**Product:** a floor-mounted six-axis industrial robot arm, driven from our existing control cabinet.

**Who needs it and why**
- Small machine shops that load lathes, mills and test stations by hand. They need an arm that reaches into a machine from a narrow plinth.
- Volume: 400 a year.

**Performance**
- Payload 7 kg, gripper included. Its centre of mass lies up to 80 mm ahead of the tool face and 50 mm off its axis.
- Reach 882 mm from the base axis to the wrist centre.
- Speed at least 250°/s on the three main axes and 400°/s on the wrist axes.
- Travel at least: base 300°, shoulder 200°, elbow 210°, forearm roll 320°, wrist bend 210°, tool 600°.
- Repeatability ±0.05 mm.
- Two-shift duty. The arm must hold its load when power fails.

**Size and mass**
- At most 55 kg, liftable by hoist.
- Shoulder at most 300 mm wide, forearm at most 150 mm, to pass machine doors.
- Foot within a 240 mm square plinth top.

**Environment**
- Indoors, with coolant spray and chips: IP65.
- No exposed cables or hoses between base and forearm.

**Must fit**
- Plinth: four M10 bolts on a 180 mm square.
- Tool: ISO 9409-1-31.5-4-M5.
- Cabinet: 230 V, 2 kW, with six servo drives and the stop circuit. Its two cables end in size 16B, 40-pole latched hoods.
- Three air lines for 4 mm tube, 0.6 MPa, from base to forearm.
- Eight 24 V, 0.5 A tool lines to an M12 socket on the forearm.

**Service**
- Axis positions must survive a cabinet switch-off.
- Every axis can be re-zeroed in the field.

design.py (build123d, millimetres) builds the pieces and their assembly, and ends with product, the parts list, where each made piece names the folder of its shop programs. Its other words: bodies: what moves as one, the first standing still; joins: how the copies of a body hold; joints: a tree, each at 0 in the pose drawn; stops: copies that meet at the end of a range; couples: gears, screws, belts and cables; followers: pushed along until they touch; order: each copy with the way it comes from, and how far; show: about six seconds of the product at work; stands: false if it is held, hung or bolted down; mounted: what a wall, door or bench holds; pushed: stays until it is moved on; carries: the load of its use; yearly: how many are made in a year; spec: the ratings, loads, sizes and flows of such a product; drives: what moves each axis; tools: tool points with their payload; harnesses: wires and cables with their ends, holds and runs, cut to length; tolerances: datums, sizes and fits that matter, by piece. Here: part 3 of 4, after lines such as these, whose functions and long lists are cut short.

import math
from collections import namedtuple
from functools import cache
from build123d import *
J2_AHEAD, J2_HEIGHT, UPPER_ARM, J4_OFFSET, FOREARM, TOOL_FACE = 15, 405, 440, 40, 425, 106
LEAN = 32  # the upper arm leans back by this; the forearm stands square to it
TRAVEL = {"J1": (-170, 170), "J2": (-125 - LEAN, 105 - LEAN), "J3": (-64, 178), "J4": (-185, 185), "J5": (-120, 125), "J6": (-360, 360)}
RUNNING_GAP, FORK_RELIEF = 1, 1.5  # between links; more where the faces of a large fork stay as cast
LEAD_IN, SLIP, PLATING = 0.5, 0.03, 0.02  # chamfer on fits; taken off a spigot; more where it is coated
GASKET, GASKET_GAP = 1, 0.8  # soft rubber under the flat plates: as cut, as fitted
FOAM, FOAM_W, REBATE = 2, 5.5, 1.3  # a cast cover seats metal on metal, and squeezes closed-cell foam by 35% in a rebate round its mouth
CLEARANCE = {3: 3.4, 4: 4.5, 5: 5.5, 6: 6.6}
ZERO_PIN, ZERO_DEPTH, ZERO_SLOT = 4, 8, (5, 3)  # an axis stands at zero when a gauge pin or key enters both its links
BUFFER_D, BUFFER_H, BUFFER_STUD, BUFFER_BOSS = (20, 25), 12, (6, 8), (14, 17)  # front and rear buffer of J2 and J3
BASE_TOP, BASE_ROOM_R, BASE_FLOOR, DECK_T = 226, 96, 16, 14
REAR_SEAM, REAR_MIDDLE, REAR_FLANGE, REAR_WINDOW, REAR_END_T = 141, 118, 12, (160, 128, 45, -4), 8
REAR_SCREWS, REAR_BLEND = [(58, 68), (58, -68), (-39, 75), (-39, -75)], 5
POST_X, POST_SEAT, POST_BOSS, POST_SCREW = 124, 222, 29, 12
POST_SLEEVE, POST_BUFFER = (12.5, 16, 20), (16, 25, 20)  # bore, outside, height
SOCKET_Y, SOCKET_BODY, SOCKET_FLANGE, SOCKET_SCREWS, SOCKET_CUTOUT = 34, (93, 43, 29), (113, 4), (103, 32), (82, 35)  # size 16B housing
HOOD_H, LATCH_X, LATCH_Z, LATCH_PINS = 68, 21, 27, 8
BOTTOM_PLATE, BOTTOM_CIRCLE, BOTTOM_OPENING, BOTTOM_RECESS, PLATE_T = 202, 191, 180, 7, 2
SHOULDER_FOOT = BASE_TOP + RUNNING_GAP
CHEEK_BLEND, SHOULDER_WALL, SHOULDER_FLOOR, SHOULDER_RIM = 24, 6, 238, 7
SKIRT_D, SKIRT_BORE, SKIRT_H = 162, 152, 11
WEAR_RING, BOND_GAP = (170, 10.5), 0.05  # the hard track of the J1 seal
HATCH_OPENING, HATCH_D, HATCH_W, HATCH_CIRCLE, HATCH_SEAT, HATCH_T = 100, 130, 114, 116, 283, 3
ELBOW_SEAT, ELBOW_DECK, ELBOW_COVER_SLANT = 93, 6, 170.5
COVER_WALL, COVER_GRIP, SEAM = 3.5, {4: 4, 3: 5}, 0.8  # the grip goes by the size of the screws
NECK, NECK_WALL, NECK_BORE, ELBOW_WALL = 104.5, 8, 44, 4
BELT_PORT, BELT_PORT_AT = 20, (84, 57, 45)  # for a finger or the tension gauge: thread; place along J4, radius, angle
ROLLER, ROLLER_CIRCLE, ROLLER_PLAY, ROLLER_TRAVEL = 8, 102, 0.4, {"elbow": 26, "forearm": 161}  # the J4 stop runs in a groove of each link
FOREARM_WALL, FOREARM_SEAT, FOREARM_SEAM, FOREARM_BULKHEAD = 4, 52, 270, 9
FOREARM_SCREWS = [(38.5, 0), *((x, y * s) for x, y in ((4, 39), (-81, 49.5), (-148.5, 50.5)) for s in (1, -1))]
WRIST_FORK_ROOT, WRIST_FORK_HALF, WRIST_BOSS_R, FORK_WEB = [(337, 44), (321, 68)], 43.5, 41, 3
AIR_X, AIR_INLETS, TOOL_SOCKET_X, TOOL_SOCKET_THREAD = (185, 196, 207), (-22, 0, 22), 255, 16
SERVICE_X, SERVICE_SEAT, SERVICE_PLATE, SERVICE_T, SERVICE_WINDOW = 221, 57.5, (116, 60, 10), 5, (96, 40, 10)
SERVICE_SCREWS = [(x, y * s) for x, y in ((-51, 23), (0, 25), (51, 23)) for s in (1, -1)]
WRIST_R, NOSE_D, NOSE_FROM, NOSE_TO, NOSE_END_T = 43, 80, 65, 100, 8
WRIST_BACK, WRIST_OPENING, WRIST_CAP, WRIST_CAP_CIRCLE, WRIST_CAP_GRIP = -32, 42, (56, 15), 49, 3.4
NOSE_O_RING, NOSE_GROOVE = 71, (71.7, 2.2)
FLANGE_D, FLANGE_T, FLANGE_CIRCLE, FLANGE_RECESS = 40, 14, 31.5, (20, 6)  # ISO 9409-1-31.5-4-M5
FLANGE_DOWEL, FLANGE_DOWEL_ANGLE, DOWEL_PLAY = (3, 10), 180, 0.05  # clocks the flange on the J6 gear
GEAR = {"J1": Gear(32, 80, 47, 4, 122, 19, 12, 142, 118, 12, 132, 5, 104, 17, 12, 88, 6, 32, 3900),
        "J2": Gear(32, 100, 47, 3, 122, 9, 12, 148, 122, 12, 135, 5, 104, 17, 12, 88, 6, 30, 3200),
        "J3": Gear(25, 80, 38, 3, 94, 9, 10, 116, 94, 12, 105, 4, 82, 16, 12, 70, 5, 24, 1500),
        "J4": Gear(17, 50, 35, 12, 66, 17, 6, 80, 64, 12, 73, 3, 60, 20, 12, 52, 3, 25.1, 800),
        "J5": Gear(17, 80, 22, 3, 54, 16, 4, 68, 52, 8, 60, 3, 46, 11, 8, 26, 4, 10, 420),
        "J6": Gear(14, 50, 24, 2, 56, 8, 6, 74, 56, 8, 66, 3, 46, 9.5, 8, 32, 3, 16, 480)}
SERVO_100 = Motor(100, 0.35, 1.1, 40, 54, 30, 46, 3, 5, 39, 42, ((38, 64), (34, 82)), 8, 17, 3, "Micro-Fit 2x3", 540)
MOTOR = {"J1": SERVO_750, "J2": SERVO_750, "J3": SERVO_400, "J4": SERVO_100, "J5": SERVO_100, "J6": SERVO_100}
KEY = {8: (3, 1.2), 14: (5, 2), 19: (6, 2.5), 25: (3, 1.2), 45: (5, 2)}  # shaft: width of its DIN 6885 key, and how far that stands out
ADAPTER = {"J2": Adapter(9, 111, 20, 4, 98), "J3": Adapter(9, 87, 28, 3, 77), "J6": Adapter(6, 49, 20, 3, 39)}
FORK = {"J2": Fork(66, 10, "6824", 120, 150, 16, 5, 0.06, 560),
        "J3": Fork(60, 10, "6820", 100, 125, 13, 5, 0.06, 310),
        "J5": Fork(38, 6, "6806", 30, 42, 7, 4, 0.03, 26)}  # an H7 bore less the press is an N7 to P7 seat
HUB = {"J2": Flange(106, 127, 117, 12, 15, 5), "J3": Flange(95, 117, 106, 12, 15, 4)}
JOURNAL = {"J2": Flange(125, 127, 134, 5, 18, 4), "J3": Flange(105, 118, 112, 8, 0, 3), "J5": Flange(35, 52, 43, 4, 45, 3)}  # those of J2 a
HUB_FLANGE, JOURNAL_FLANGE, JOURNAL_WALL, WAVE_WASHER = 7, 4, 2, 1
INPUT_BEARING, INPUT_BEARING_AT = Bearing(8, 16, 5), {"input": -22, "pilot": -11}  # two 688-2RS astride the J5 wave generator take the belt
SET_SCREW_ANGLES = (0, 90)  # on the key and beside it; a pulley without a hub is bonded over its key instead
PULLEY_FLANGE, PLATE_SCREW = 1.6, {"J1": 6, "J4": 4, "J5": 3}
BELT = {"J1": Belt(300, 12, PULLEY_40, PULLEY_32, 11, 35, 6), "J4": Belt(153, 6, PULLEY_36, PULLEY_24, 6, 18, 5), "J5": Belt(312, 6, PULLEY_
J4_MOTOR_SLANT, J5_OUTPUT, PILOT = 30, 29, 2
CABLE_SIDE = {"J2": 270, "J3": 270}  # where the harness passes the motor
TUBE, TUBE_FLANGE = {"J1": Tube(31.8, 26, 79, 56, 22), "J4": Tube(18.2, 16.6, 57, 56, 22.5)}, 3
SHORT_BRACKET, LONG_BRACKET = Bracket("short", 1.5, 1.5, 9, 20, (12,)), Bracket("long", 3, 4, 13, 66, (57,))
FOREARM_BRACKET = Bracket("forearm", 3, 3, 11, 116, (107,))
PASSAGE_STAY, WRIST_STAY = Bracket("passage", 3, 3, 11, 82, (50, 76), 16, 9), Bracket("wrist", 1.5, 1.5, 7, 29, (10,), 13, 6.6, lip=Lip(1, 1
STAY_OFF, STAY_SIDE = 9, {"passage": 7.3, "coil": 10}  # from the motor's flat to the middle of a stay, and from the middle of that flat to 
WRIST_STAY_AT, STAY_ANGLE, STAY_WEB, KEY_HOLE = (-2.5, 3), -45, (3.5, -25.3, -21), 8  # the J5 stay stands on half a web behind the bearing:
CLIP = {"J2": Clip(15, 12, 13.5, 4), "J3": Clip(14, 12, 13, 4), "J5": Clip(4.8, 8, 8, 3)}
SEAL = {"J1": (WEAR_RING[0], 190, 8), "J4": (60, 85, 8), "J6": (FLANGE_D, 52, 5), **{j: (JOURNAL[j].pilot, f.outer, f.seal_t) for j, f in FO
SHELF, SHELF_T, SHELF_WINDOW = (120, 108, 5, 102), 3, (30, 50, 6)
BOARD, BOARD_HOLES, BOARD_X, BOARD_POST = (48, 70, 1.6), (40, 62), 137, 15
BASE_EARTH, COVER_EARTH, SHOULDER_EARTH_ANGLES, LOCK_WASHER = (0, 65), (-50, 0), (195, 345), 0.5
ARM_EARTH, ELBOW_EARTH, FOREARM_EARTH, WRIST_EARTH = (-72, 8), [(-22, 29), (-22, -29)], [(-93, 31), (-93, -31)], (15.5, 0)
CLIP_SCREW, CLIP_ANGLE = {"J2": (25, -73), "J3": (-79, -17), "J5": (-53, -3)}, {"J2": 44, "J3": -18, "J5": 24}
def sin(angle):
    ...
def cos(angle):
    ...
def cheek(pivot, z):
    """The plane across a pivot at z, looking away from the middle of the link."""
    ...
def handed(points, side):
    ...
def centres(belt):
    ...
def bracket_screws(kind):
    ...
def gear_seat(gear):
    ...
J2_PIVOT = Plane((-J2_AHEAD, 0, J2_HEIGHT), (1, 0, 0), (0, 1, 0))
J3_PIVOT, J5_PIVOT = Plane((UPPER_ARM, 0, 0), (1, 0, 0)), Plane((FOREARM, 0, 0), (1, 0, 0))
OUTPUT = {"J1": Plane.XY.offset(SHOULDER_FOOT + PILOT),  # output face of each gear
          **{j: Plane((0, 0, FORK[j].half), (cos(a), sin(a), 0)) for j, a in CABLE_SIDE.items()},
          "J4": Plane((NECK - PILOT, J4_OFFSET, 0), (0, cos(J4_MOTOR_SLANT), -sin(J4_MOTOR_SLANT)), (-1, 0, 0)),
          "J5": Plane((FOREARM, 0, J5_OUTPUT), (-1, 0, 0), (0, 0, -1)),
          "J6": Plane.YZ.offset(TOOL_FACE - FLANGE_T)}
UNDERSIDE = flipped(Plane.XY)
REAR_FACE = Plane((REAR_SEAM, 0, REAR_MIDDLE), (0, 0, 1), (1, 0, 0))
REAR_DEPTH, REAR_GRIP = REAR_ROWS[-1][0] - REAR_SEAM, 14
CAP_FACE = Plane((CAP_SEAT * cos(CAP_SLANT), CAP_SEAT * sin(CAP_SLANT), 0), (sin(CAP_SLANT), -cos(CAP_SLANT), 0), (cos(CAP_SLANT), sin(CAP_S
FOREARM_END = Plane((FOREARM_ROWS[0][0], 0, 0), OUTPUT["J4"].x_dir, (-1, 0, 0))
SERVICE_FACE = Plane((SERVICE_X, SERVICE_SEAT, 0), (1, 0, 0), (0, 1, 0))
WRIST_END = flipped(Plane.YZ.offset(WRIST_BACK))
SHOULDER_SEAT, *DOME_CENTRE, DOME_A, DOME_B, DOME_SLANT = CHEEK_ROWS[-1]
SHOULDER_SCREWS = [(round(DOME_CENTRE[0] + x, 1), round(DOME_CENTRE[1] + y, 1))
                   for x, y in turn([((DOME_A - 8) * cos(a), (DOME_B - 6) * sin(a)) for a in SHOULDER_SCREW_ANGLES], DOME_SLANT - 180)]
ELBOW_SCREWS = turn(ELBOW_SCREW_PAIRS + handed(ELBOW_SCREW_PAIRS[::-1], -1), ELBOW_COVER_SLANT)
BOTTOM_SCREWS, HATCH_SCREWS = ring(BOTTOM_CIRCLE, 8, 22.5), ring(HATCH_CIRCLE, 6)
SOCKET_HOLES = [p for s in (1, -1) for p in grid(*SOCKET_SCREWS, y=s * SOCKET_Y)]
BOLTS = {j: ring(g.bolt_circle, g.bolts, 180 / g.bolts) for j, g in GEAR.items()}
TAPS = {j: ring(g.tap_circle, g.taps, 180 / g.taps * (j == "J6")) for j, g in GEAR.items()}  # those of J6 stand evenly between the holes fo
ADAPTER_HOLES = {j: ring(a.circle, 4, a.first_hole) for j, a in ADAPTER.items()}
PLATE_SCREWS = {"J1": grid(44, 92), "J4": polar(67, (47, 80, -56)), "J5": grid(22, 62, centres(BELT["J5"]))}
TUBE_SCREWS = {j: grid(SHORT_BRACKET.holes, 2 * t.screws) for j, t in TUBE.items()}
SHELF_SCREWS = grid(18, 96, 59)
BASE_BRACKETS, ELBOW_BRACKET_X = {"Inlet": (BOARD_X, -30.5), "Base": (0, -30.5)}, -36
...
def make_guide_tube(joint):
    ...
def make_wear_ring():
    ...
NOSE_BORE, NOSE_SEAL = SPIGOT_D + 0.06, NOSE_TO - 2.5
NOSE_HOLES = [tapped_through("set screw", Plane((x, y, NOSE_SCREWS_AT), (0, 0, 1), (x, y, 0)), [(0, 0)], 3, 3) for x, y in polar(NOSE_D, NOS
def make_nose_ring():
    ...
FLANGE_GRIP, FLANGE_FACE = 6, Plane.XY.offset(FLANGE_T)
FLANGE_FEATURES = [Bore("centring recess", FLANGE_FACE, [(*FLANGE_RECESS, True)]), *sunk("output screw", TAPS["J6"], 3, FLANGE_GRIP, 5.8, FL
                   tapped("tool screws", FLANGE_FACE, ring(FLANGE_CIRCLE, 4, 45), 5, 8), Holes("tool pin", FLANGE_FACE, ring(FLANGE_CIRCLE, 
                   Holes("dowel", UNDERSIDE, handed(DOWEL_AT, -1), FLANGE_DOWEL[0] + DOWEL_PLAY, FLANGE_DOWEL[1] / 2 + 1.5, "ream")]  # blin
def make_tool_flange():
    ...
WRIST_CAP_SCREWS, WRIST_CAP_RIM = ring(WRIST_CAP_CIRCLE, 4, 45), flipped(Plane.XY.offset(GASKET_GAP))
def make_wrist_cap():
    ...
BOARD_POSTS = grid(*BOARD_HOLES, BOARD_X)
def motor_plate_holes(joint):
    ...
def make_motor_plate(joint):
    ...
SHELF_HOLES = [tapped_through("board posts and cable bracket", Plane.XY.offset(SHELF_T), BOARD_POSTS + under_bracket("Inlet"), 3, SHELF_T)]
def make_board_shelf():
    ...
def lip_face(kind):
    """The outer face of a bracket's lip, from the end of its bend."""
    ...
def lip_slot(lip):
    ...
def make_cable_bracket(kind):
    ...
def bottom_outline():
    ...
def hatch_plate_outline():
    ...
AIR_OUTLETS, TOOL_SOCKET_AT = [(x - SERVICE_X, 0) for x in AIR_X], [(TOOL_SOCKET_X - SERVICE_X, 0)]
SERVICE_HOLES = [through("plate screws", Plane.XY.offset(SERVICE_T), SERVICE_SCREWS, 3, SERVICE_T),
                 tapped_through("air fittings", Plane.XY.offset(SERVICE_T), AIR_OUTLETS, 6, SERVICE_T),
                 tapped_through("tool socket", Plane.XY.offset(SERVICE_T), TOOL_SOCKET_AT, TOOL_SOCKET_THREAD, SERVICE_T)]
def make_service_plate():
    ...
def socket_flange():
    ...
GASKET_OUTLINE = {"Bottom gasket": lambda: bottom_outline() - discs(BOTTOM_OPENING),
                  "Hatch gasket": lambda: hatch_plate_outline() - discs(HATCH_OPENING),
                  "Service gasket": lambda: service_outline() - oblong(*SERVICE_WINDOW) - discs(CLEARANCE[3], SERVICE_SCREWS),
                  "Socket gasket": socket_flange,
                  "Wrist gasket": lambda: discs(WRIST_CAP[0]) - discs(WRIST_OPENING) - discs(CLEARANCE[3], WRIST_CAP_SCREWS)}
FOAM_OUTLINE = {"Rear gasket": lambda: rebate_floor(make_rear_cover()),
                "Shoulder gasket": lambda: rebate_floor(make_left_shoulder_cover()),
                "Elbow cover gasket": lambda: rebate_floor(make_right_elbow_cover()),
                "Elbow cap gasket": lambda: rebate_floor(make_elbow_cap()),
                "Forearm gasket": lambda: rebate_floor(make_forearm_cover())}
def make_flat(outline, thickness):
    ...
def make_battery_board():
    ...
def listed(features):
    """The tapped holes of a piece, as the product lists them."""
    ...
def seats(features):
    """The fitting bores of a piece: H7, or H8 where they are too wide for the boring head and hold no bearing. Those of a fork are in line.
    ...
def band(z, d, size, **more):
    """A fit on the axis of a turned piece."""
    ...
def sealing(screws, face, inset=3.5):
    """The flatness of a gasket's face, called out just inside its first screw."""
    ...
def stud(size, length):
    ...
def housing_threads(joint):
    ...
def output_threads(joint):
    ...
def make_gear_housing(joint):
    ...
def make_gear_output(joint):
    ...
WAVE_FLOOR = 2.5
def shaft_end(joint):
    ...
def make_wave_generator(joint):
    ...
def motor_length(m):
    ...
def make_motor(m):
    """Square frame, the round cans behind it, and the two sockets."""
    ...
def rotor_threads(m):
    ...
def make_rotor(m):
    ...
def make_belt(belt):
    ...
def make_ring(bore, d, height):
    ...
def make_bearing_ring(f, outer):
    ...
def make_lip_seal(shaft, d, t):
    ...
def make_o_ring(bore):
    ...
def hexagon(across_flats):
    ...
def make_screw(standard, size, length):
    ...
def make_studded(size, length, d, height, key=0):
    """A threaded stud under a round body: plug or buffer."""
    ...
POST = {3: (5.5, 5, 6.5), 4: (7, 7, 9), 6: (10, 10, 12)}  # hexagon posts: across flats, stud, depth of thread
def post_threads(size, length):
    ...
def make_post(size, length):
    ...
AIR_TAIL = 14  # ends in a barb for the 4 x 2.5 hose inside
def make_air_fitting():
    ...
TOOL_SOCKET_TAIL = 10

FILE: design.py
def make_tool_socket():
    """M12 panel socket, IEC 61076-2-101, under its screw cap."""
    with BuildPart() as socket:
        turned([(0, -TOOL_SOCKET_TAIL), (TOOL_SOCKET_THREAD / 2, -TOOL_SOCKET_TAIL, LEAD_IN), (TOOL_SOCKET_THREAD / 2, 0), (7, 0), (7, 7), (8, 7), (8, 11, 0.8), (0, 11)])
        prism(hexagon(19), 0, 3.5)
    return socket.part


def latch_pins(z):
    for x in (LATCH_X, -LATCH_X):
        for side in (1, -1):
            sleeve(0, 6, side * (SOCKET_BODY[1] / 2 - 1), side * (SOCKET_BODY[1] / 2 + 4), Plane((x, 0, z), (1, 0, 0), (0, 1, 0)))


def make_socket_housing():
    length, width, height = SOCKET_BODY
    with BuildPart() as housing:
        prism(socket_flange(), 0, SOCKET_FLANGE[1])
        prism(oblong(length, width, 4), 0, height)
        prism(oblong(*SOCKET_CUTOUT, 4), 0, height, mode=Mode.SUBTRACT)
        latch_pins(LATCH_Z - LATCH_PINS)
    return housing.part


def make_socket_insert():
    with BuildPart() as insert:
        prism(oblong(*SOCKET_CUTOUT, 4), 20, 24)
        prism(oblong(66, 31, 3), -REAR_END_T, 36)
        with BuildSketch(Plane.XY.offset(36)):
            with GridLocations(6, 6, 10, 4):
                Circle(1.5)
        extrude(amount=-6, mode=Mode.SUBTRACT)
    return insert.part

def make_hood():
    length, width, foot = SOCKET_BODY
    waist, top = foot + 27, foot + HOOD_H
    side = [(length / 2, foot), (length / 2 - 2, waist), (length / 2 - 11, top)]
    with BuildPart() as hood:
        with BuildSketch(Plane.XZ):
            Polygon(*side, *[(-x, z) for x, z in side[::-1]], align=None)
        extrude(amount=width / 2, both=True)
        fillet(hood.edges().filter_by_position(Axis.Z, foot + 1, top + 1), 2.5)
        prism(oblong(70, 35, 4), foot, top - 12, mode=Mode.SUBTRACT)
        for y in (width / 2, -width / 2):
            with BuildSketch(Plane.XZ.offset(y)):
                Polygon((length / 2 - 6, waist + 2), (length / 2 - 14, top - 3), (14 - length / 2, top - 3), (6 - length / 2, waist + 2), align=None)
                with Locations((0, waist - 10)):
                    Rectangle(12, 19)
            extrude(amount=0.8, both=True, mode=Mode.SUBTRACT)
        latch_pins(LATCH_Z + LATCH_PINS)
    return hood.part


def make_latch():
    """A lever whose two C-shaped cheeks draw the hood's pins toward the housing's."""
    inner, half = LATCH_PINS + 3, SOCKET_BODY[1] / 2
    with BuildPart() as latch:
        with BuildSketch(Plane.XZ):
            with Locations((-10, 0)):
                SlotCenterToCenter(20, 2 * inner + 10)
                SlotCenterToCenter(20, 2 * inner, mode=Mode.SUBTRACT)
            split(bisect_by=Plane.YZ.offset(-5))
            Polygon((inner + 2, -2), (29, 0), (29, 10), (inner - 1, 10), align=None)
        extrude(amount=half + 3, both=True)
        Box(2 * (SOCKET_BODY[0] / 2 - LATCH_X + 1), 2 * half + 0.4, 60, mode=Mode.SUBTRACT)
        prism(oblong(15, 30, 3, 34.5), 5, 8)
    return latch.part


def clip_eye(kind):
    return 0, -kind.reach, kind.bore / 2 + 2


def make_cable_clip(kind):
    with BuildPart() as clip:
        prism(oblong(2 * kind.screw + 2, kind.reach, 0, 0, -kind.reach / 2) + discs(2 * kind.screw + 2) - discs(CLEARANCE[kind.screw]), 0, 2)
        sleeve(kind.bore, kind.bore + 3, -kind.width / 2, kind.width / 2, Plane(clip_eye(kind), (0, 1, 0), (1, 0, 0)))
    return clip.part


# ---------------------------------------------------------------- Parts list: each piece, the body it moves with and its places
ARM = J2_PIVOT.location * Rot(0, 0, LEAN - 90)
ELBOW = ARM * J3_PIVOT.location * Rot(0, 0, -90)
FORE = ELBOW * Pos(0, J4_OFFSET, 0)
WRIST = FORE * J5_PIVOT.location
REAR, CAP, NOSE = REAR_FACE.location, ELBOW * CAP_FACE.location, WRIST * Plane.YZ.location
GEAR_AT = {j: link * OUTPUT[j].location for j, link in zip(GEAR, (Location(), ARM, ELBOW, ELBOW, FORE, WRIST))}
GEAR_BACK = {j: GEAR_AT[j] * Pos(0, 0, -g.length) * FLIP for j, g in GEAR.items()}
BELT_AT = {"J1": GEAR_BACK["J1"], "J4": ELBOW * NECK_INSIDE.location, "J5": GEAR_AT["J5"] * Pos(0, 0, J5_OUTPUT - FOREARM_FLOOR)}
MOTOR_AT = {**{j: BELT_AT[j] * Pos(centres(b), 0, b.plate_at + b.plate_t) * FLIP for j, b in BELT.items()},
            **{j: GEAR_AT[j] * Pos(0, 0, -GEAR[j].length - a.t) for j, a in ADAPTER.items()}}
STATOR_AT = MOTOR_AT | {"J6": MOTOR_AT["J6"] * Rot(0, 0, -90)}
TUBE_AT = {"J1": GEAR_AT["J1"], "J4": GEAR_BACK["J4"]}
FORK_PIVOT = {"J2": (Location(), J2_PIVOT), "J3": (ARM, J3_PIVOT), "J5": (FORE, J5_PIVOT)}
LINKS = ["base", "shoulder", "upper arm", "elbow", "forearm", "wrist", "flange"]
BEFORE, AFTER = dict(zip(GEAR, LINKS)), dict(zip(GEAR, LINKS[1:]))
CARRIER = {j: AFTER[j] if j in CABLE_SIDE else BEFORE[j] for j in GEAR}  # the link that carries the motor
WHITE, BLACK = "#f1f1f1 paint", "#101010 paint"
CAST, BAR, STEEL = "aluminium A356", "aluminium 6061-T6", "steel C45"

Item = namedtuple("Item", "body places maker sizes entry")
PARTS = {}


def fork_face(joint, z):
    link, pivot = FORK_PIVOT[joint]
    return link * cheek(pivot, z).location


def made(name, body, at, material, finish, maker, *sizes, features=()):
    entry = {"folder": name.lower().replace(" ", "_"), "material": material, "finish": finish}
    PARTS[name] = Item(body, at, maker, sizes, entry | ({"threads": listed(features)} if features else {}))


def bought(name, body, at, what, maker, *sizes, **more):
    PARTS[name] = Item(body, at, maker, sizes, {"bought": what, **{k: v for k, v in more.items() if v}})


def screws(name, body, at, size, length, standard="ISO4762", grade="with thread lock", finish=None):
    """The arm shakes, so screws go in with a medium thread lock, which also seals the threads that run through a wall."""
    bought(name, body, at, f"{standard} M{size}x{length} {grade}", make_screw, standard, size, length, finish=finish)


def outer_screws(*what):
    screws(*what, grade="A2 stainless, with thread lock", finish="stainless steel")


def posts(name, body, at, size, length, material="steel", finish="zinc steel"):
    bought(name, body, at, f"hexagon post M{size} x {length}, male-female, with thread lock", make_post, size, length, material=material, finish=finish,
           threads=stud(size, POST[size][1]) + listed(post_threads(size, length)))


def gasket(name, body, seats, finish="#d8d8d8 rubber"):
    """Gaskets are drawn as cut, in the middle of their gap: NBR of 40 Shore A, or closed-cell EPDM foam."""
    material, outlines, t, gap = ("foam", FOAM_OUTLINE, FOAM, REBATE) if name in FOAM_OUTLINE else ("rubber NBR", GASKET_OUTLINE, GASKET, GASKET_GAP)
    made(name, body, [seat * Pos(0, 0, (gap - t) / 2) for seat in seats], material, finish, make_flat, outlines[name], t)


def lip_seal(joint, body, at):
    bought(f"{joint} lip seal", body, [at], "radial shaft seal {} x {} x {} NBR".format(*SEAL[joint]), make_lip_seal, *SEAL[joint], material="rubber NBR", finish="black rubber")


def bracket(name, body, at, kind):
    made(name, body, at, "stainless steel 304", "stainless steel", make_cable_bracket, kind)
    PARTS[name].entry["folder"] = f"{kind.name}_cable_bracket"


# Links
made("Base", "base", [Location()], CAST, BLACK, make_base, features=BASE_FEATURES)
made("Shoulder", "shoulder", [Location()], CAST, WHITE, make_shoulder, features=SHOULDER_FEATURES)
made("Upper arm", "upper arm", [ARM], CAST, WHITE, make_upper_arm, features=UPPER_ARM_FEATURES)
made("Elbow housing", "elbow", [ELBOW], CAST, WHITE, make_elbow_housing, features=ELBOW_FEATURES)
made("Forearm", "forearm", [FORE], CAST, WHITE, make_forearm, features=FOREARM_FEATURES)
made("Wrist body", "wrist", [WRIST], CAST, WHITE, make_wrist_body, features=WRIST_FEATURES)
made("Nose ring", "wrist", [NOSE], "stainless steel 303", "stainless steel", make_nose_ring, features=NOSE_HOLES)
outer_screws("Nose set screw", "wrist", [NOSE * h.face.location for h in NOSE_HOLES], 3, 4, "ISO4026")
bought("Nose O-ring", "wrist", [WRIST * WRIST_FRONT.offset(-NOSE_GROOVE[1] / 2).location], f"ORING {NOSE_O_RING}x1.5", make_o_ring, NOSE_O_RING + 0.4)
made("Tool flange", "flange", [GEAR_AT["J6"]], "stainless steel 303", "stainless steel", make_tool_flange, features=FLANGE_FEATURES)
bought("Flange dowel", "flange", places(GEAR_AT["J6"], DOWEL_AT, -FLANGE_DOWEL[1] / 2), "ISO2338 {}x{}".format(*FLANGE_DOWEL), make_ring, 0, *FLANGE_DOWEL)
made("J1 wear ring", "shoulder", [TURRET_FACE.offset(-SKIRT_H).location], "stainless steel 420", "stainless steel", make_wear_ring)

# Gears and motors
OUTPUT_SCREW = {"J1": (9, 20), "J2": (18, 30), "J3": (18, 30), "J4": (NECK_WALL - PILOT, 12), "J5": (WRIST_GRIP, 12), "J6": (FLANGE_GRIP, 12)}  # grip, length
for j, g in GEAR.items():
    m = MOTOR[j]
    holds_housing, holds_output = (AFTER[j], BEFORE[j]) if j in ("J2", "J3", "J4") else (BEFORE[j], AFTER[j])
    output, share = fork_face(j, FORK[j].half) if j in CABLE_SIDE else GEAR_AT[j], 0.11 if j in TUBE else 0.07
    build = "hollow shaft on its own bearings" if j in TUBE else "cup type" if j in ADAPTER else "flat type, input shaft on two sealed bearings"
    unit = f"strain wave reducer size {g.size}, ratio {g.ratio}:1, {build}, with crossed roller bearing and output seal"
    steel = {"material": "alloy steel 42CrMo4", "finish": "steel"}
    bought(f"{j} gear housing", holds_housing, [GEAR_AT[j]], unit, make_gear_housing, j, grams=round((0.68 - share) * g.grams), threads=listed(housing_threads(j)), **steel)
    bought(f"{j} flexspline", holds_output, [output], unit, make_gear_output, j, grams=round(0.32 * g.grams), threads=listed(output_threads(j)), **steel)
    bought(f"{j} wave generator", f"{j} input" if j in BELT else f"{j} rotor", [GEAR_AT[j]], unit, make_wave_generator, j, grams=round(share * g.grams), **steel)
    if j == "J5":
        for (which, z), body in zip(INPUT_BEARING_AT.items(), (holds_housing, holds_output)):
            bought(f"J5 {which} bearing outer ring", body, [GEAR_AT[j] * Pos(0, 0, z)], unit, make_bearing_ring, INPUT_BEARING, True, grams=2, **steel)
            bought(f"J5 {which} bearing inner ring", "J5 input", [GEAR_AT[j] * Pos(0, 0, z)], unit, make_bearing_ring, INPUT_BEARING, False, grams=2, **steel)
    heads = GEAR_AT[j] * (Pos(0, 0, -gear_seat(g)) * FLIP if j == "J5" else Pos(0, 0, -g.flange_at))
    screws(f"{j} gear screw", holds_housing, places(heads, BOLTS[j]), g.bolt, g.flange_t + {5: 13, 4: 10, 3: 6}[g.bolt])
    screws(f"{j} output screw", holds_output, places(output, TAPS[j], OUTPUT_SCREW[j][0]), g.tap, OUTPUT_SCREW[j][1])
    length = "short build to order" if m == SERVO_100 else f"{motor_length(m)} long"
    servo = f"AC servo motor {m.watts} W 230 V, 3000 rpm rated, 6000 rpm top, {m.frame} frame, 24 V brake {m.brake_nm} N m, 23-bit absolute encoder, shaft seal, keyed shaft, {length}, for {j}"
    bought(f"{j} motor", CARRIER[j], [STATOR_AT[j]], servo, make_motor, m, grams=round(0.78 * m.grams), material="aluminium", finish="black paint")
    bought(f"{j} motor rotor", f"{j} rotor", [MOTOR_AT[j]], servo, make_rotor, m, grams=round(0.22 * m.grams), threads=listed(rotor_threads(m)), **steel)
    screws(f"{j} motor screw", CARRIER[j], places(MOTOR_AT[j] * FLIP, motor_screws(j), m.flange_t), m.screw, m.flange_t + (BELT[j].plate_t if j in BELT else ADAPTER[j].t - 1))

for j, a in ADAPTER.items():
    made(f"{j} motor adapter", CARRIER[j], [MOTOR_AT[j]], BAR, "aluminium", make_adapter, j, features=adapter_holes(j))
    screws(f"{j} adapter screw", CARRIER[j], places(MOTOR_AT[j] * FLIP, handed(ADAPTER_HOLES[j], -1)), a.screw, 16 if a.t > 6 else 12)
    bought(f"{j} O-ring", CARRIER[j], [GEAR_BACK[j] * Pos(0, 0, -0.6)], f"ORING {a.o_ring}x1.5", make_o_ring, a.o_ring)
    screws(f"{j} shaft screw, thread lock", f"{j} rotor", [GEAR_AT[j] * Pos(0, 0, shaft_end(j) + WAVE_FLOOR)], MOTOR[j].end_tap, 12 if a.t > 6 else 8)

for j, b in BELT.items():
    light = (BAR, "aluminium") if j == "J4" else ()  # plate and posts lead the J4 motor's heat into the casting
    made(f"{j} motor plate", CARRIER[j], [BELT_AT[j] * Pos(0, 0, b.plate_at)], *light or ("mild steel S235", "zinc steel"), make_motor_plate, j, features=motor_plate_holes(j))
    if j in TUBE:
        size = PLATE_SCREW[j]
        posts(f"{j} motor post", CARRIER[j], places(BELT_AT[j], PLATE_SCREWS[j]), size, b.plate_at, *light)
        screws(f"{j} plate screw", CARRIER[j], places(BELT_AT[j], PLATE_SCREWS[j], b.plate_at + b.plate_t), size, 2 * size + 4)
    else:
        screws(f"{j} plate screw", CARRIER[j], places(BELT_AT[j] * FLIP, PLATE_SCREWS[j], b.plate_t), 3, 8)
    for end, body, p, at in (("gear", f"{j} input", b.wheel, BELT_AT[j] * Pos(0, 0, b.teeth_at)),
                             ("motor", f"{j} rotor", b.pinion, BELT_AT[j] * Pos(centres(b), 0, b.teeth_at + b.pinion.width) * FLIP)):
        made(f"{j} {end} pulley", body, [at], BAR, "aluminium", make_pulley, p, features=pulley_holes(p))
        PARTS[f"{j} {end} pulley"].entry["folder"] = f"pulley_{p.teeth}"
        if p.hub:
            heads = [at * Rot(0, 0, a) * Pos(p.bore / 2 + KEY[p.bore][1] * (a == 0) + p.screw_length, 0, set_screw_z(p)) * Rot(0, 90, 0) for a in SET_SCREW_ANGLES]
            screws(f"{j} {end} pulley set screw", body, heads, p.screw, p.screw_length, "ISO4026")
    bought(f"{j} belt", CARRIER[j], [BELT_AT[j] * Pos(0, 0, b.teeth_at + (b.wheel.width - b.width) / 2)], f"toothed belt HTD {b.wheel.pitch}M, {b.length} long, {b.width} mm wide",
           make_belt, b, material="rubber CR", finish="black rubber")

for j in TUBE:
    kind, *stuff = (SHORT_BRACKET, "acetal (POM)", "white plastic") if j == "J1" else (FOREARM_BRACKET, BAR, "dark grey paint")
    made(f"{j} guide tube", AFTER[j], [TUBE_AT[j]], *stuff, make_guide_tube, j)
    bracket(f"{j} cable bracket", AFTER[j], [TUBE_AT[j] * Pos(0, TUBE[j].screws, TUBE_FLANGE) * Rot(0, 0, -90)], kind)
    screws(f"{j} tube screw", AFTER[j], [TUBE_AT[j] * Pos(x, y, TUBE_FLANGE + kind.t * (y > 0)) for x, y in TUBE_SCREWS[j]], 3, 10)

# Forks. The flanges of hubs, journals, gears and in-line motors go on with liquid gasket, which isn't drawn
for j, f in FORK.items():
    wall, flange = f.half + RUNNING_GAP + f.wall, JOURNAL[j]
    idle, seat = fork_face(j, -wall), fork_face(j, -f.half) * Pos(0, 0, -bearing_depth(j))
    made(f"{j} journal", BEFORE[j], [idle], STEEL, "nickel", make_journal, j)
    screws(f"{j} journal screw", BEFORE[j], places(idle, flange_screws(flange), JOURNAL_FLANGE), flange.screw, JOURNAL_FLANGE + 2 * flange.screw, "ISO7380")  # round heads under the harness
    for part, body in (("outer", AFTER[j]), ("inner", BEFORE[j])):
        bought(f"{j} bearing {part} ring", body, [seat], f"sealed ball bearing {f.bearing}-2RS C3, {f.inner} x {f.outer} x {f.width}", make_bearing_ring, f, part == "outer",
               material="bearing steel 100Cr6", finish="steel", grams=f.grams // 2)
    bought(f"{j} wave washer", BEFORE[j], [seat * Pos(0, 0, f.width)], f"wave spring washer {f.inner + 0.5} x {flange.pilot}, free height 2", make_ring, f.inner + 0.5, flange.pilot, WAVE_WASHER,
           material="spring steel", finish="steel")  # drawn flat at its fitted height
    lip_seal(j, AFTER[j], fork_face(j, -f.half))
    if j in HUB:
        driven = fork_face(j, wall)
        made(f"{j} drive hub", BEFORE[j], [driven], "aluminium 7075-T6", "aluminium", make_drive_hub, j, features=drive_hub_holes(j))
        screws(f"{j} hub screw", BEFORE[j], places(driven, flange_screws(HUB[j]), HUB_FLANGE), HUB[j].screw, 16)
        bought(f"{j} grease plug", BEFORE[j], [driven * Pos(0, 0, HUB_FLANGE)], "screw plug DIN 908 M14 x 1.5 with seal", make_studded, 14, 12, 19, 3, 6, material="steel", finish="zinc steel", threads=stud(14, 12))
lip_seal("J1", "base", Pos(0, 0, BASE_TOP - 1))
lip_seal("J4", "forearm", FORE * FOREARM_END.offset(-1).location)
lip_seal("J6", "wrist", NOSE * Pos(0, 0, NOSE_SEAL))

# Covers
BOTTOM, HATCH, WRIST_LID = UNDERSIDE.offset(-BOTTOM_RECESS).location, HATCH_FACE.location, WRIST * WRIST_END.location
made("Bottom plate", "base", [BOTTOM * Pos(0, 0, GASKET_GAP)], "mild steel S235", "zinc steel", make_flat, bottom_outline, PLATE_T)
gasket("Bottom gasket", "base", [BOTTOM], "black rubber")
outer_screws("Bottom screw", "base", places(BOTTOM, BOTTOM_SCREWS, GASKET_GAP + PLATE_T), 4, 10, "ISO7380")
made("Rear cover", "base", [REAR], CAST, BLACK, make_rear_cover, features=REAR_COVER_FEATURES)
gasket("Rear gasket", "base", [REAR], "black rubber")
screws("Rear cover screw", "base", places(REAR, REAR_SCREWS, REAR_GRIP), 5, 25, grade="A2 stainless, black, with thread lock", finish="blackened steel")
made("Hatch plate", "shoulder", [HATCH * Pos(0, 0, GASKET_GAP)], "mild steel S235", WHITE, make_flat, hatch_plate_outline, HATCH_T)
gasket("Hatch gasket", "shoulder", [HATCH])
outer_screws("Hatch screw", "shoulder", places(HATCH, HATCH_SCREWS, GASKET_GAP + HATCH_T), 4, 10, "ISO7380")
left, right = fork_face("J2", -SHOULDER_SEAT), fork_face("J2", SHOULDER_SEAT)
made("Left shoulder cover", "shoulder", [left], CAST, WHITE, make_left_shoulder_cover)
made("Right shoulder cover", "shoulder", [right], CAST, WHITE, make_right_shoulder_cover)
gasket("Shoulder gasket", "shoulder", [left, right * Pos(0, 0, REBATE) * FLIP])
outer_screws("Left shoulder screw", "shoulder", places(left, SHOULDER_SCREWS, COVER_GRIP[4]), 4, 12, "ISO7380")
outer_screws("Right shoulder screw", "shoulder", places(right, handed(SHOULDER_SCREWS, -1), COVER_GRIP[4]), 4, 12, "ISO7380")
left, right = fork_face("J3", -ELBOW_SEAT), fork_face("J3", ELBOW_SEAT)
made("Left elbow cover", "upper arm", [left], CAST, WHITE, make_left_elbow_cover)
made("Right elbow cover", "upper arm", [right], CAST, WHITE, make_right_elbow_cover)
gasket("Elbow cover gasket", "upper arm", [left * Pos(0, 0, REBATE) * FLIP, right])
outer_screws("Left elbow screw", "upper arm", places(left, handed(ELBOW_SCREWS, -1), COVER_GRIP[4]), 4, 12, "ISO7380")
outer_screws("Right elbow screw", "upper arm", places(right, ELBOW_SCREWS, COVER_GRIP[4]), 4, 12, "ISO7380")
made("Elbow cap", "elbow", [CAP], CAST, WHITE, make_elbow_cap)
gasket("Elbow cap gasket", "elbow", [CAP])
outer_screws("Elbow cap screw", "elbow", places(CAP, CAP_HOLES, COVER_GRIP[3]), 3, 10)
bought("Belt port plug", "elbow", [ELBOW * PORT_FACE.location], "blanking plug M20 x 1.5 with O-ring", make_studded, BELT_PORT, 6.5, 24, 3, 8, material="brass", finish="nickel", threads=stud(BELT_PORT, 6.5))
left, right = fork_face("J5", -FOREARM_SEAT), fork_face("J5", FOREARM_SEAT)
made("Forearm cover", "forearm", [left, right], CAST, WHITE, make_forearm_cover)
gasket("Forearm gasket", "forearm", [left, right])
outer_screws("Left forearm screw", "forearm", places(left, FOREARM_SCREWS, COVER_GRIP[3]), 3, 10)
outer_screws("Right forearm screw", "forearm", places(right, FOREARM_SCREWS, COVER_GRIP[3]), 3, 10)
SERVICE = FORE * SERVICE_FACE.location
SERVICE_TOP = SERVICE * Pos(0, 0, GASKET_GAP + SERVICE_T)
made("Service plate", "forearm", [SERVICE * Pos(0, 0, GASKET_GAP)], BAR, WHITE, make_service_plate, features=SERVICE_HOLES)
gasket("Service gasket", "forearm", [SERVICE])
outer_screws("Service screw", "forearm", places(SERVICE_TOP, SERVICE_SCREWS), 3, 10, "ISO7380")
made("Wrist cap", "wrist", [WRIST_LID], BAR, WHITE, make_wrist_cap)
gasket("Wrist gasket", "wrist", [WRIST_LID])
outer_screws("Wrist cap screw", "wrist", places(WRIST_LID, WRIST_CAP_SCREWS, WRIST_CAP_GRIP), 3, 8)

# Stops, just past the ranges of J1 to J4. The controller's limits alone bound J5 and J6.
STOP_SEAT = Pos(POST_X, 0, POST_SEAT)
screws("J1 stop post", "base", [STOP_SEAT * Pos(0, 0, POST_SLEEVE[2])], POST_SCREW, 35, grade="black zinc flake, with thread lock", finish="blackened steel")
bought("J1 stop sleeve", "base", [STOP_SEAT], "stainless spacer sleeve {} x {} x {}".format(*POST_SLEEVE), make_ring, *POST_SLEEVE, material="stainless steel 304", finish="stainless steel")
bought("J1 stop buffer", "base", [STOP_SEAT], "urethane buffer bush {} x {} x {}, 95 Shore A".format(*POST_BUFFER), make_ring, *POST_BUFFER, material="TPU", finish="black rubber")
for j, link, stops in (("J2", Location(), SHOULDER_STOPS), ("J3", ARM, ARM_STOPS)):
    for name, stop, d, shore in zip(("front buffer", "stop buffer"), stops, BUFFER_D, (95, 90)):
        bought(f"{j} {name}", BEFORE[j], places(link * stop.face.location, stop.points), f"urethane buffer {d} x {BUFFER_H}, {shore} Shore A, with M{BUFFER_STUD[0]} x {BUFFER_STUD[1]} stud",
               make_studded, *BUFFER_STUD, d, BUFFER_H, material="TPU", finish="#f1f1f1 rubber", threads=stud(*BUFFER_STUD))
bought("J4 stop roller", "J4 stop", [FORE * Plane.YZ.offset(NECK + (RUNNING_GAP - ROLLER) / 2).location * Rot(0, 0, -ROLLER_TRAVEL["elbow"]) * Pos(0, -ROLLER_CIRCLE / 2)],
       f"stainless bearing roller {ROLLER} x {ROLLER}, greased", make_ring, 0, ROLLER, ROLLER, material="stainless steel 420", finish="stainless steel")
for j, link, features in (("J2", Location(), SHOULDER_FEATURES), ("J3", ARM, UPPER_ARM_FEATURES), ("J5", FORE, FOREARM_FEATURES)):
    hole = next(f for f in features if f.name == f"{j} zero hole")
    bought(f"{j} zero plug", BEFORE[j], places(link * hole.face.location, hole.points), "push-in sealing plug for a 4 mm hole", make_studded, ZERO_PIN + 0.7, 6, 7, 1.5, material="rubber NBR", finish="black rubber")

# Connectors, air, board and cable holders
SOCKET_SEATS = places(REAR, [(0, SOCKET_Y), (0, -SOCKET_Y)], REAR_DEPTH)
SOCKETS = [seat * Pos(0, 0, GASKET_GAP) for seat in SOCKET_SEATS]
gasket("Socket gasket", "base", SOCKET_SEATS, "black rubber")
socket, grey = "heavy-duty bulkhead connector 16B, 40 poles 10 A 250 V, with two levers", "#8e9597 paint"
bought("Socket housing", "base", SOCKETS, socket, make_socket_housing, material="aluminium A380", finish=grey, grams=110)
bought("Socket insert", "base", SOCKETS, socket, make_socket_insert, material="PC V0", finish="grey plastic", grams=60)
bought("Socket lever", "base", [s * Rot(0, 0, a) * Pos(LATCH_X, 0, LATCH_Z) for a in (0, 180) for s in SOCKETS], "locking clip lever for 16B housing", make_latch, material="PA6-GF30", finish=grey, grams=15)
bought("Plug hood", "base", SOCKETS, "heavy-duty hood 16B, high form", make_hood, material="aluminium A380", finish=grey, grams=190)
outer_screws("Socket screw", "base", places(REAR, SOCKET_HOLES, REAR_DEPTH + GASKET_GAP + SOCKET_FLANGE[1]), 4, 12)
fitting = {"material": "brass", "finish": "chrome", "threads": stud(6, REAR_END_T)}
bought("Air inlet", "base", places(REAR, [(x, 0) for x in AIR_INLETS], REAR_DEPTH), "push-in air fitting M6 for 4 mm tube, with sealing ring and hose barb, inlet", make_air_fitting, **fitting)

bought("Air outlet", "forearm", places(SERVICE_TOP, AIR_OUTLETS), "push-in air fitting M6 for 4 mm tube, with sealing ring and hose barb, outlet", make_air_fitting, **fitting)
bought("Tool socket", "forearm", places(SERVICE_TOP, TOOL_SOCKET_AT), "M12 panel socket, 8 poles 2 A 30 V, M16 x 1.5 with O-ring, with cap", make_tool_socket,
       material="brass", finish="black plastic", grams=20, threads=stud(TOOL_SOCKET_THREAD, TOOL_SOCKET_TAIL))
UNDER_PLATE = BELT_AT["J1"] * Pos(0, 0, BELT["J1"].plate_at + BELT["J1"].plate_t)
SHELF_TOP = UNDER_PLATE * FLIP
made("Board shelf", "base", [UNDER_PLATE], "mild steel S235", "zinc steel", make_board_shelf, features=SHELF_HOLES)
screws("Shelf screw", "base", places(UNDER_PLATE, SHELF_SCREWS, SHELF_T), 4, 10)
posts("Board post", "base", places(SHELF_TOP, BOARD_POSTS), 3, BOARD_POST)
made("Battery board", "base", [SHELF_TOP * Pos(BOARD_X, 0, BOARD_POST)], "FR4", "green", make_battery_board)
screws("Board screw", "base", places(SHELF_TOP, BOARD_POSTS, BOARD_POST + BOARD[2]), 3, 6)
# Every casting that holds 230 V wires has its own earth screws in bare metal, one for each lug.
EARTHS = {"Earth": ("base", places(REAR, [BASE_EARTH]), 4), "Cover earth": ("base", places(REAR * EARTH_PAD.location, [COVER_EARTH]), 4),
          "Shoulder earth": ("shoulder", places(Location(), SHOULDER_EARTH, SHOULDER_FLOOR), 4), "Arm earth": ("upper arm", places(ARM * J3_CLIP_PAD.location, [ARM_EARTH]), 4),
          "Elbow earth": ("elbow", places(ELBOW * ELBOW_EARTH_PAD.location, ELBOW_EARTH), 4), "Forearm earth": ("forearm", places(FORE * FOREARM_EARTH_PAD.location, FOREARM_EARTH), 4),
          "Wrist earth": ("wrist", places(WRIST_LID, [WRIST_EARTH]), 3)}
for name, (body, at, size) in EARTHS.items():
    bought(f"{name} lock washer", body, at, f"serrated lock washer {size + 0.3} x {2 * size} for the earth lug", make_ring, size + 0.3, 2 * size, LOCK_WASHER, material="spring steel", finish="zinc steel")
    screws(f"{name} screw", body, [seat * Pos(0, 0, LOCK_WASHER) for seat in at], size, 6, grade="zinc plated", finish="zinc steel")
for name, body, at, kind in (*((name, "base", SHELF_TOP * Pos(*BASE_BRACKETS[name], -z) * Rot(0, 0, -90) * FLIP, LONG_BRACKET) for name, z in (("Inlet", SHELF_T), ("Base", 0))),
                             *((name, CARRIER[j], MOTOR_AT[j] * foot, kind) for name, (j, foot, kind) in ADAPTER_BRACKETS.items()),
                             ("J5", "wrist", WRIST * WEB_FACE.location * Pos(*WRIST_STAY_AT), WRIST_STAY)):
    bracket(f"{name} cable bracket", body, [at], kind)
    screws(f"{name} bracket screw", body, places(at, bracket_screws(kind), kind.t), 3, {"J2": 10, "J3": 10, "J5": 6}.get(name[:2], 8))
CLIP_AT = {j: link * pad.location * Pos(*CLIP_SCREW[j]) * Rot(0, 0, CLIP_ANGLE[j]) for j, link, pad in (("J2", Location(), J2_CLIP_PAD), ("J3", ARM, J3_CLIP_PAD), ("J5", FORE, CABLE_FLOOR.offset(FORK_WEB)))}
for j, kind in CLIP.items():
    bought(f"{j} cable clip", BEFORE[j], [CLIP_AT[j]], f"nylon P-clip {kind.bore:.0f}", make_cable_clip, kind, material="PA6", finish="black plastic")
    screws(f"{j} clip screw", BEFORE[j], [CLIP_AT[j] * Pos(0, 0, 2)], kind.screw, 2 * kind.screw, "ISO7380")


def copies(name):
    item = PARTS[name]
    piece = item.maker(*item.sizes)
    return [place * piece for place in item.places]


# ---------------------------------------------------------------- Joints and drives
def spot(frame, x=0, y=0, z=0):
    return [round(v, 3) for v in (frame * Pos(x, y, z)).position]


def way(frame, x=0, y=0, z=0):
    return [round(v, 6) for v in (frame * Pos(x, y, z)).position - frame.position]


# Rated: the lesser of the gear's average load and the motor's torque through the gearing at 75 to 80%. J6 bears 9.5 N m for short spells only.
RATING = {"J1": (167, 304, 355), "J2": (190, 333, 288), "J3": (80, 137, 355), "J4": (18, 34, 470), "J5": (19, 29, 450), "J6": (6.9, 18, 705)}  # N m, N m, degrees a second
AXIS_SENSE = {"J1": 1, "J2": 1, "J3": 1, "J4": -1, "J5": -1, "J6": 1}
JOINTS, COUPLES, DRIVES = [], [], []
for j, g in GEAR.items():
    hinge = {"type": "hinge", "at": spot(GEAR_AT[j]), "axis": way(GEAR_AT[j], z=AXIS_SENSE[j])}
    fast = f"{j} input" if j in BELT else f"{j} rotor"
    JOINTS += [{"name": j, **hinge, "on": BEFORE[j], "moves": AFTER[j], "range": TRAVEL[j]}, {"name": fast, **hinge, "on": CARRIER[j], "moves": fast}]
    ratio = g.ratio + 1 if j == "J4" else g.ratio if j in CABLE_SIDE else -g.ratio
    COUPLES.append({"follows": fast, "drive": j, "ratio": ratio, "between": [f"{j} wave generator-1", f"{j} flexspline-1" if j != "J4" else "J4 gear housing-1"], "unit": True})
    if j in BELT:
        JOINTS.append({"name": f"{j} rotor", **hinge, "at": spot(MOTOR_AT[j]), "on": CARRIER[j], "moves": f"{j} rotor"})
        COUPLES.append({"follows": f"{j} rotor", "drive": fast, "between": [f"{j} motor pulley-1", f"{j} gear pulley-1"], "belt": f"{j} belt-1"})
    DRIVES.append({"joint": j, "by": [f"{j} motor-1", f"{j} motor rotor-1"], **dict(zip(("rated", "peak", "speed"), RATING[j])), "brake": True})
# The end of the forearm's groove takes the stop roller along to the end of the elbow's, so that J4 stops past half a turn, at 187 degrees.
ROLLER_ENDS = (0, 2 * ROLLER_TRAVEL["elbow"])  # at rest it lies at the lower end
JOINTS.append({"name": "J4 stop", "type": "hinge", "at": spot(GEAR_AT["J4"]), "axis": way(FORE, x=1), "on": "elbow", "moves": "J4 stop", "range": ROLLER_ENDS})

SEATED_IN = {"J1": "Base", "J2": "Upper arm", "J3": "Elbow housing", "J4": "Forearm", "J5": "Wrist body", "J6": "Nose ring"}
JOINS = [*([f"{j} lip seal-1", f"{SEATED_IN[j]}-1", "press"] for j in SEAL), *([f"{j} bearing outer ring-1", f"{SEATED_IN[j]}-1", "press"] for j in FORK),
         *([f"Socket lever-{k + 1}", f"{part}-{k % 2 + 1}", "clamp"] for k in range(4) for part in ("Socket housing", "Plug hood")),
         *([f"{j} zero plug-1", f"{link}-1", "press"] for j, link in zip(FORK, ("Shoulder", "Upper arm", "Forearm"))), ["Flange dowel-1", "J6 flexspline-1", "press"],
         # bonded with retaining compound
         ["J1 wear ring-1", "Shoulder-1", "glue"], ["J5 gear pulley-1", "J5 wave generator-1", "glue"], *([f"{j} motor pulley-1", f"{j} motor rotor-1", "glue"] for j in ("J4", "J5"))]
FITS = {"Base": seats(BASE_FEATURES), "Upper arm": seats(UPPER_ARM_FEATURES), "Elbow housing": seats(ELBOW_FEATURES), "Forearm": seats(FOREARM_FEATURES),
        "Shoulder": seats(SHOULDER_FEATURES) + [band(SHOULDER_FOOT - 5, SKIRT_D, "h8")],
        "Wrist body": seats(WRIST_FEATURES) + [{"at": WRIST_FRONT.offset(z).origin, "d": d, "size": "h8"} for z, d in ((-6, SPIGOT_D), (-1, NOSE_GROOVE[0]))],
        **{cover: [sealing(points, Plane.XY.offset(REBATE))] for cover, points in (("Rear cover", REAR_SCREWS), ("Left shoulder cover", SHOULDER_SCREWS), ("Right shoulder cover", handed(SHOULDER_SCREWS, -1)),
           ("Left elbow cover", handed(ELBOW_SCREWS, -1)), ("Right elbow cover", ELBOW_SCREWS), ("Forearm cover", FOREARM_SCREWS))},
        "Elbow cap": [sealing(CAP_HOLES, Plane.XY.offset(REBATE), 8)],
        "Nose ring": [band(NOSE_FROM + 12, NOSE_BORE, "H8"), band(NOSE_SEAL - 2, SEAL["J6"][1], "H8")],
        "Tool flange": seats(FLANGE_FEATURES) + [band(4, FLANGE_D, "h8", ra=0.4), band(-1, GEAR["J6"].bore - SLIP, "h7")],
        "J1 wear ring": [band(5, WEAR_RING[0], "h9", ra=0.4), band(5, SKIRT_D + BOND_GAP, "H7")],
        **{f"{j} journal": [band(-3, JOURNAL[j].pilot - SLIP - PLATING, "h7", ra=0.4), band(-f.wall - bearing_depth(j) + 2, f.inner - PLATING, "h6")] for j, f in FORK.items()},
        **{f"{j} drive hub": [band(-3, HUB[j].pilot - SLIP - PLATING, "h7"), band(-FORK[j].wall - 2, GEAR[j].bore - SLIP, "h7")] for j in CABLE_SIDE},
        **{f"{j} motor adapter": [band(2, MOTOR[j].pilot_d, "H7", position=0.02), band(a.t + 1, back_recess(GEAR[j]) - SLIP, "js6")] for j, a in ADAPTER.items()},
        **{f"{j} {end} pulley": [band(2, pulley_bore(p), "H7")] for j, b in BELT.items() for end, p in (("gear", b.wheel), ("motor", b.pinion))}}


# ---------------------------------------------------------------- Order of assembly
def named(*names):
    return [copy for name in names for copy in ([f"{name}-{k + 1}" for k in range(len(PARTS[name].places))] if name in PARTS else [name])]


def put(frame, travel, *steps):
    """One step for each name or tuple of names, along the frame's z (from below, if travel is negative)."""
    return [{"put": named(*([step] if isinstance(step, str) else step)), "from": way(frame, z=math.copysign(1, travel)), "travel": abs(travel)} for step in steps]


def drive_in(*names, travel=35):
    """Screws, posts and fittings go in along their own axes."""
    return [step for name in names for step in put(PARTS[name].places[0], travel, name)]


def one_by_one(name, travel=20):
    return [step for k, at in enumerate(PARTS[name].places, 1) for step in put(at, travel, f"{name}-{k}")] if name in PARTS else []


def earthed(name, travel=35):
    return drive_in(f"{name} lock washer", f"{name} screw", travel=travel)


def clipped(j):
    """The J3 clip slides in under the cover's seat."""
    path = [way(CLIP_AT[j], y=13, z=0.5)] * (j == "J3") + [way(CLIP_AT[j], z=40)]
    return drive_in(f"{j} zero plug") + [{"put": named(f"{j} cable clip"), "path": path}] + drive_in(f"{j} clip screw")


def belt_on(j, travel):
    return [{"put": [f"{j} belt-1"], "in_place": "threaded"}, *drive_in(f"{j} plate screw", travel=travel)]


def group(name, *steps):
    return [{"group": name, "steps": [step for some in steps for step in some]}]


def gear_unit(j):
    return put(GEAR_AT[j], 60, (f"{j} gear housing", f"{j} flexspline", f"{j} wave generator", *(name for name in PARTS if name.startswith((f"{j} input", f"{j} pilot")))))


def servo_unit(j, travel=60):
    return put(MOTOR_AT[j], -travel, (f"{j} motor", f"{j} motor rotor")) + drive_in(f"{j} motor screw", travel=150)


def pulley_on(j, end, travel):
    return put(BELT_AT[j], travel, f"{j} {end} pulley") + one_by_one(f"{j} {end} pulley set screw")


def belt_motor(j, *more):
    return group(f"{j} motor", put(BELT_AT[j], 10, f"{j} motor plate"), servo_unit(j), pulley_on(j, "motor", -40), *more)


def adapted_gear(j, *more):
    return group(f"{j} gear", gear_unit(j), put(GEAR_AT[j], -30, f"{j} O-ring", f"{j} motor adapter"), drive_in(f"{j} adapter screw"), *more)


def bearing_in(j):
    return put(fork_face(j, -1), 40, (f"{j} bearing outer ring", f"{j} bearing inner ring"), f"{j} wave washer", f"{j} lip seal")


def gear_in(j, travel=90):
    return put(GEAR_AT[j], travel, f"@{j} gear") + drive_in(f"{j} gear screw", travel=50)


def fork_closed(j, **stay_way):
    return (drive_in(f"{j} drive hub", f"{j} hub screw", f"{j} output screw", travel=70) + [{"put": [f"{j} coil cable bracket-1"], **stay_way}]
            + drive_in(f"{j} coil bracket screw", f"{j} passage cable bracket", f"{j} passage bracket screw", travel=150) + servo_unit(j, 180)
            + drive_in(f"{j} shaft screw, thread lock", f"{j} grease plug", travel=90) + drive_in(f"{j} journal", f"{j} journal screw", travel=70) + clipped(j))


def covered(joint, side, *layers):
    return put(fork_face(joint, side), 40, *layers)


ORDER = [
    *put(Location(), 10, "Base"),
    *group("J1 gear", gear_unit("J1"), pulley_on("J1", "gear", 40), drive_in("J1 motor post")), *gear_in("J1"), *drive_in("J1 lip seal"),
    *belt_motor("J1", drive_in("Base cable bracket", "Base bracket screw", travel=140)),
    {"put": ["@J1 motor"], "path": [[-3, 0, 0], [0, 0, -15], [-15, 0, 0], [0, 0, -15], [-16, 0, -60], [0, 0, -100]]},
    *belt_on("J1", 170), *group("shelf", put(SHELF_TOP, 10, "Board shelf"), drive_in("Board post", "Battery board", "Board screw", "Inlet cable bracket", "Inlet bracket screw", travel=110)),
    *put(REAR, 120, "@shelf"), *drive_in("Shelf screw", travel=160), *earthed("Earth"),
    *group("shoulder", put(Location(), -30, "Shoulder", "J1 wear ring")), *put(Location(), 40, "@shoulder"),
    *drive_in("J1 output screw", "J1 guide tube", "J1 cable bracket", "J1 tube screw", travel=360), *earthed("Shoulder earth", 360),
    *drive_in("Hatch gasket", "Hatch plate", "Hatch screw", travel=360), *drive_in("J2 front buffer", "J2 stop buffer", travel=240),
    *drive_in("J1 stop sleeve", "J1 stop buffer", "J1 stop post", travel=300),
    *group("upper arm", put(ARM, 10, "Upper arm"), bearing_in("J2"), adapted_gear("J2"), gear_in("J2"), drive_in("J3 front buffer", "J3 stop buffer", travel=220)),
    {"put": ["@upper arm"], "from": way(ARM, x=1), "travel": 220},
    *fork_closed("J2", turn={"at": spot(ARM, 130, 0, -110), "axis": way(ARM, y=1), "angle": -38}, path=[way(ARM, -50, 0, -55), way(ARM, -50, 0, -38), way(ARM, z=-100)]),
    *group("elbow", put(ELBOW, 10, "Elbow housing"), bearing_in("J3"),
           group("forearm", put(FORE, 10, "Forearm"),
                 group("J4 gear", gear_unit("J4"), pulley_on("J4", "gear", 40), drive_in("J4 guide tube", "J4 cable bracket", "J4 tube screw", travel=90)),
                 gear_in("J4", 130), drive_in("J4 lip seal", travel=50)),
           put(GEAR_AT["J4"], -50, "J4 stop roller", "@forearm"), drive_in("J4 output screw", "J4 motor post", travel=200),
           [{"put": ["J4 belt-1"], "path": [way(ELBOW, -20), way(ELBOW, y=-12), way(ELBOW, -170)]}], belt_motor("J4"),
           [{"put": ["@J4 motor"], "path": [way(ELBOW, -10), way(ELBOW, 0, -5, 3.5), way(ELBOW, -5, -9, 3.5), way(ELBOW, -45, -5), way(ELBOW, -48), way(CAP, z=80)]}],
           drive_in("J4 plate screw", travel=170), drive_in("Belt port plug"), adapted_gear("J3"), gear_in("J3"),
           [{"put": named("Elbow cable bracket"), "path": [way(ELBOW, z=-6), way(ELBOW, -110)]}], drive_in("Elbow bracket screw", travel=90)),
    {"put": ["@elbow"], "from": way(ARM, x=1), "travel": 180}, *fork_closed("J3", path=[way(ELBOW, z=-130)]), *earthed("Arm earth"), *earthed("Elbow earth"),
    *group("wrist", put(WRIST, 10, "Wrist body"), bearing_in("J5")), *put(NOSE, 100, "@wrist"),
    *group("J5 gear", gear_unit("J5"), pulley_on("J5", "gear", -30)), *gear_in("J5", -50),
    {"put": named("J5 output screw"), "path": [way(WRIST, z=-27), way(WRIST, 110)]}, *drive_in("J5 journal", "J5 journal screw"), *drive_in("J5 cable bracket", "J5 bracket screw", travel=50),
    *belt_motor("J5"), *put(BELT_AT["J5"], -120, "@J5 motor"), *belt_on("J5", 35),
    *adapted_gear("J6", servo_unit("J6"), drive_in("J6 shaft screw, thread lock")), *put(NOSE, 20, "Nose O-ring"), *gear_in("J6", 120), *drive_in("Flange dowel", "Tool flange", "J6 output screw"),
    *group("nose", put(NOSE, -50, "Nose ring", "J6 lip seal")), *put(NOSE, 50, "@nose"),
    *one_by_one("Nose set screw"), *earthed("Forearm earth"),
    *({"put": named(name), "path": [way(WRIST, -22), way(WRIST, y=110)]} for name in ("Wrist earth lock washer", "Wrist earth screw")), *clipped("J5"),
    *group("service plate", drive_in("Service plate", "Air outlet", "Tool socket")), *put(SERVICE, 45, "Service gasket", "@service plate", "Service screw"),
    *group("rear cover", put(REAR, 60, "Rear cover", "Socket gasket", ("Socket housing-1", "Socket insert-1"), ("Socket housing-2", "Socket insert-2"), "Socket screw", "Air inlet"),
           earthed("Cover earth", 60)),
    *put(REAR, 70, "Rear gasket", "@rear cover", "Rear cover screw", "Plug hood"),
    *put(Location(), 60, ("Socket lever-1", "Socket lever-2")), *put(Location(), -50, ("Socket lever-3", "Socket lever-4")),
    *put(BOTTOM, 30, "Bottom gasket", "Bottom plate", "Bottom screw"),
    *covered("J2", -1, "Shoulder gasket-1", "Left shoulder cover", "Left shoulder screw"), *covered("J2", 1, "Shoulder gasket-2", "Right shoulder cover", "Right shoulder screw"),
    *covered("J3", -1, "Elbow cover gasket-1", "Left elbow cover", "Left elbow screw"), *covered("J3", 1, "Elbow cover gasket-2", "Right elbow cover", "Right elbow screw"),
    *covered("J5", -1, "Forearm gasket-1", "Forearm cover-1", "Left forearm screw"), *covered("J5", 1, "Forearm gasket-2", "Forearm cover-2", "Right forearm screw"),
    *put(CAP, 40, "Elbow cap gasket", "Elbow cap", "Elbow cap screw"),
    *({"put": named(name), "path": [way(WRIST, -22), way(WRIST, y=110)]} for name in ("Wrist gasket", "Wrist cap", "Wrist cap screw"))]

# ---------------------------------------------------------------- Wiring
# Rails, all but the last from the cabinet, whose stop circuit cuts the drives and lets the brakes close:
#   motor phases, 230 V, from one drive an axis: 4.4 A for J1 and J2, 2.6 A for J3, 1.1 A for J4 to J6; power socket, pins 6n+1 to 6n+3, earth on 6n+4
#   brakes, 24 V 0.5 A, from each drive's brake output: power socket, pins 6n+5 and 6n+6
#   encoders, 5 V 0.15 A and a data pair to each drive's input: signal socket, pins 5n+1 to 5n+4; their screen on 5n+5, and at the motor on pin 7, its frame
#   tool lines, 24 V 0.5 A: signal socket, pins 31 to 38, to the socket on the forearm
#   encoder memory, 3.6 V 0.2 mA, from the cell on the battery board
# Three harnesses part at plug pairs behind the elbow cap and the idle forearm cover; the J4 belt is changed over the first of these.
# The arm harness is drawn up through J1 and tied before the hatch is shut. Its tail, with contacts crimped and housings off,
# is drawn on through each journal as that link goes on, and lies in the idle cheek as an unbound coil, which winds and unwinds between one turn and one and three quarters.
# The wrist harness lies as a loop in the idle forearm cheek, so J5 bends it and does not twist it.
# Each coil runs from a clip on one link to a steel stay on the next. Nothing is tied to a motor; ties are heat-stabilised, and wires and hoses bear 150 C.
def along(frame, *points):
    return [spot(frame, *point) for point in points]


def station(frame, at, direction, key="along", **more):
    return {"at": spot(frame, *at), key: way(frame, *Vector(direction).normalized()), **more}


def tie(name, height, off, direction=(0, 0, 1), **more):
    """A tie round the tongue of a cable bracket, the bundle lying off from its back."""
    item = PARTS[f"{name} cable bracket"]
    kind = item.sizes[0]
    return station(item.places[0], (kind.reach + kind.t + off, 0, height), direction, tie=f"{name} cable bracket-1", **more)

def stay_ties(j, heading, **more):
    """The ties on the stays of J2 or J3: on the lip of the one, and twice along the other."""
    along_it = {f"{j}_{name}": tie(f"{j} passage", height, -PASSAGE_STAY.t - STAY_SIDE["passage"], (0, 0, -1), **more) for name, height in zip(("inside", "journal"), PASSAGE_STAY.slots)}
    return {f"{j}_coil": lip_tie(f"{j} coil", (0, 0, 7.2), heading, **more), **along_it}


def lip_tie(name, at, direction, **more):
    item = PARTS[f"{name} cable bracket"]
    kind = item.sizes[0]
    return station(item.places[0] * lip_face(kind).location * lip_slot(kind.lip), at, direction, tie=f"{name} cable bracket-1", **more)


def bracket_tie(name, at, direction, **more):
    return station(PARTS[f"{name} cable bracket"].places[0], at, direction, tie=f"{name} cable bracket-1", **more)


def coil(frame, *rows, steps=6):
    """A spiral round a pivot, through rows of angle, radius and level."""
    points = [[a + (b - a) * k / steps for a, b in zip(*pair)] for pair in zip(rows, rows[1:]) for k in range(steps)] + [rows[-1]]
    return along(frame, *((r * cos(angle), r * sin(angle), z) for angle, r, z in points))


def clip(j):
    return station(CLIP_AT[j], clip_eye(CLIP[j]), (1, 0, 0), by=f"{j} cable clip-1", after=f"{j} clip screw-1")


def lug(name, k, angle, **more):
    _, at, size = EARTHS[name]
    return station(at[k - 1], (0, 0, LOCK_WASHER), (cos(angle), sin(angle), 0), "out", on=f"{name} screw-{k}", by=f"ring M{size}", row=way(at[k - 1], z=1), **more)


def barb(name, k, **more):
    return station(PARTS[name].places[k - 1], (0, 0, -AIR_TAIL), (0, 0, -1), "out", on=f"{name}-{k}", by="fitting", **more)
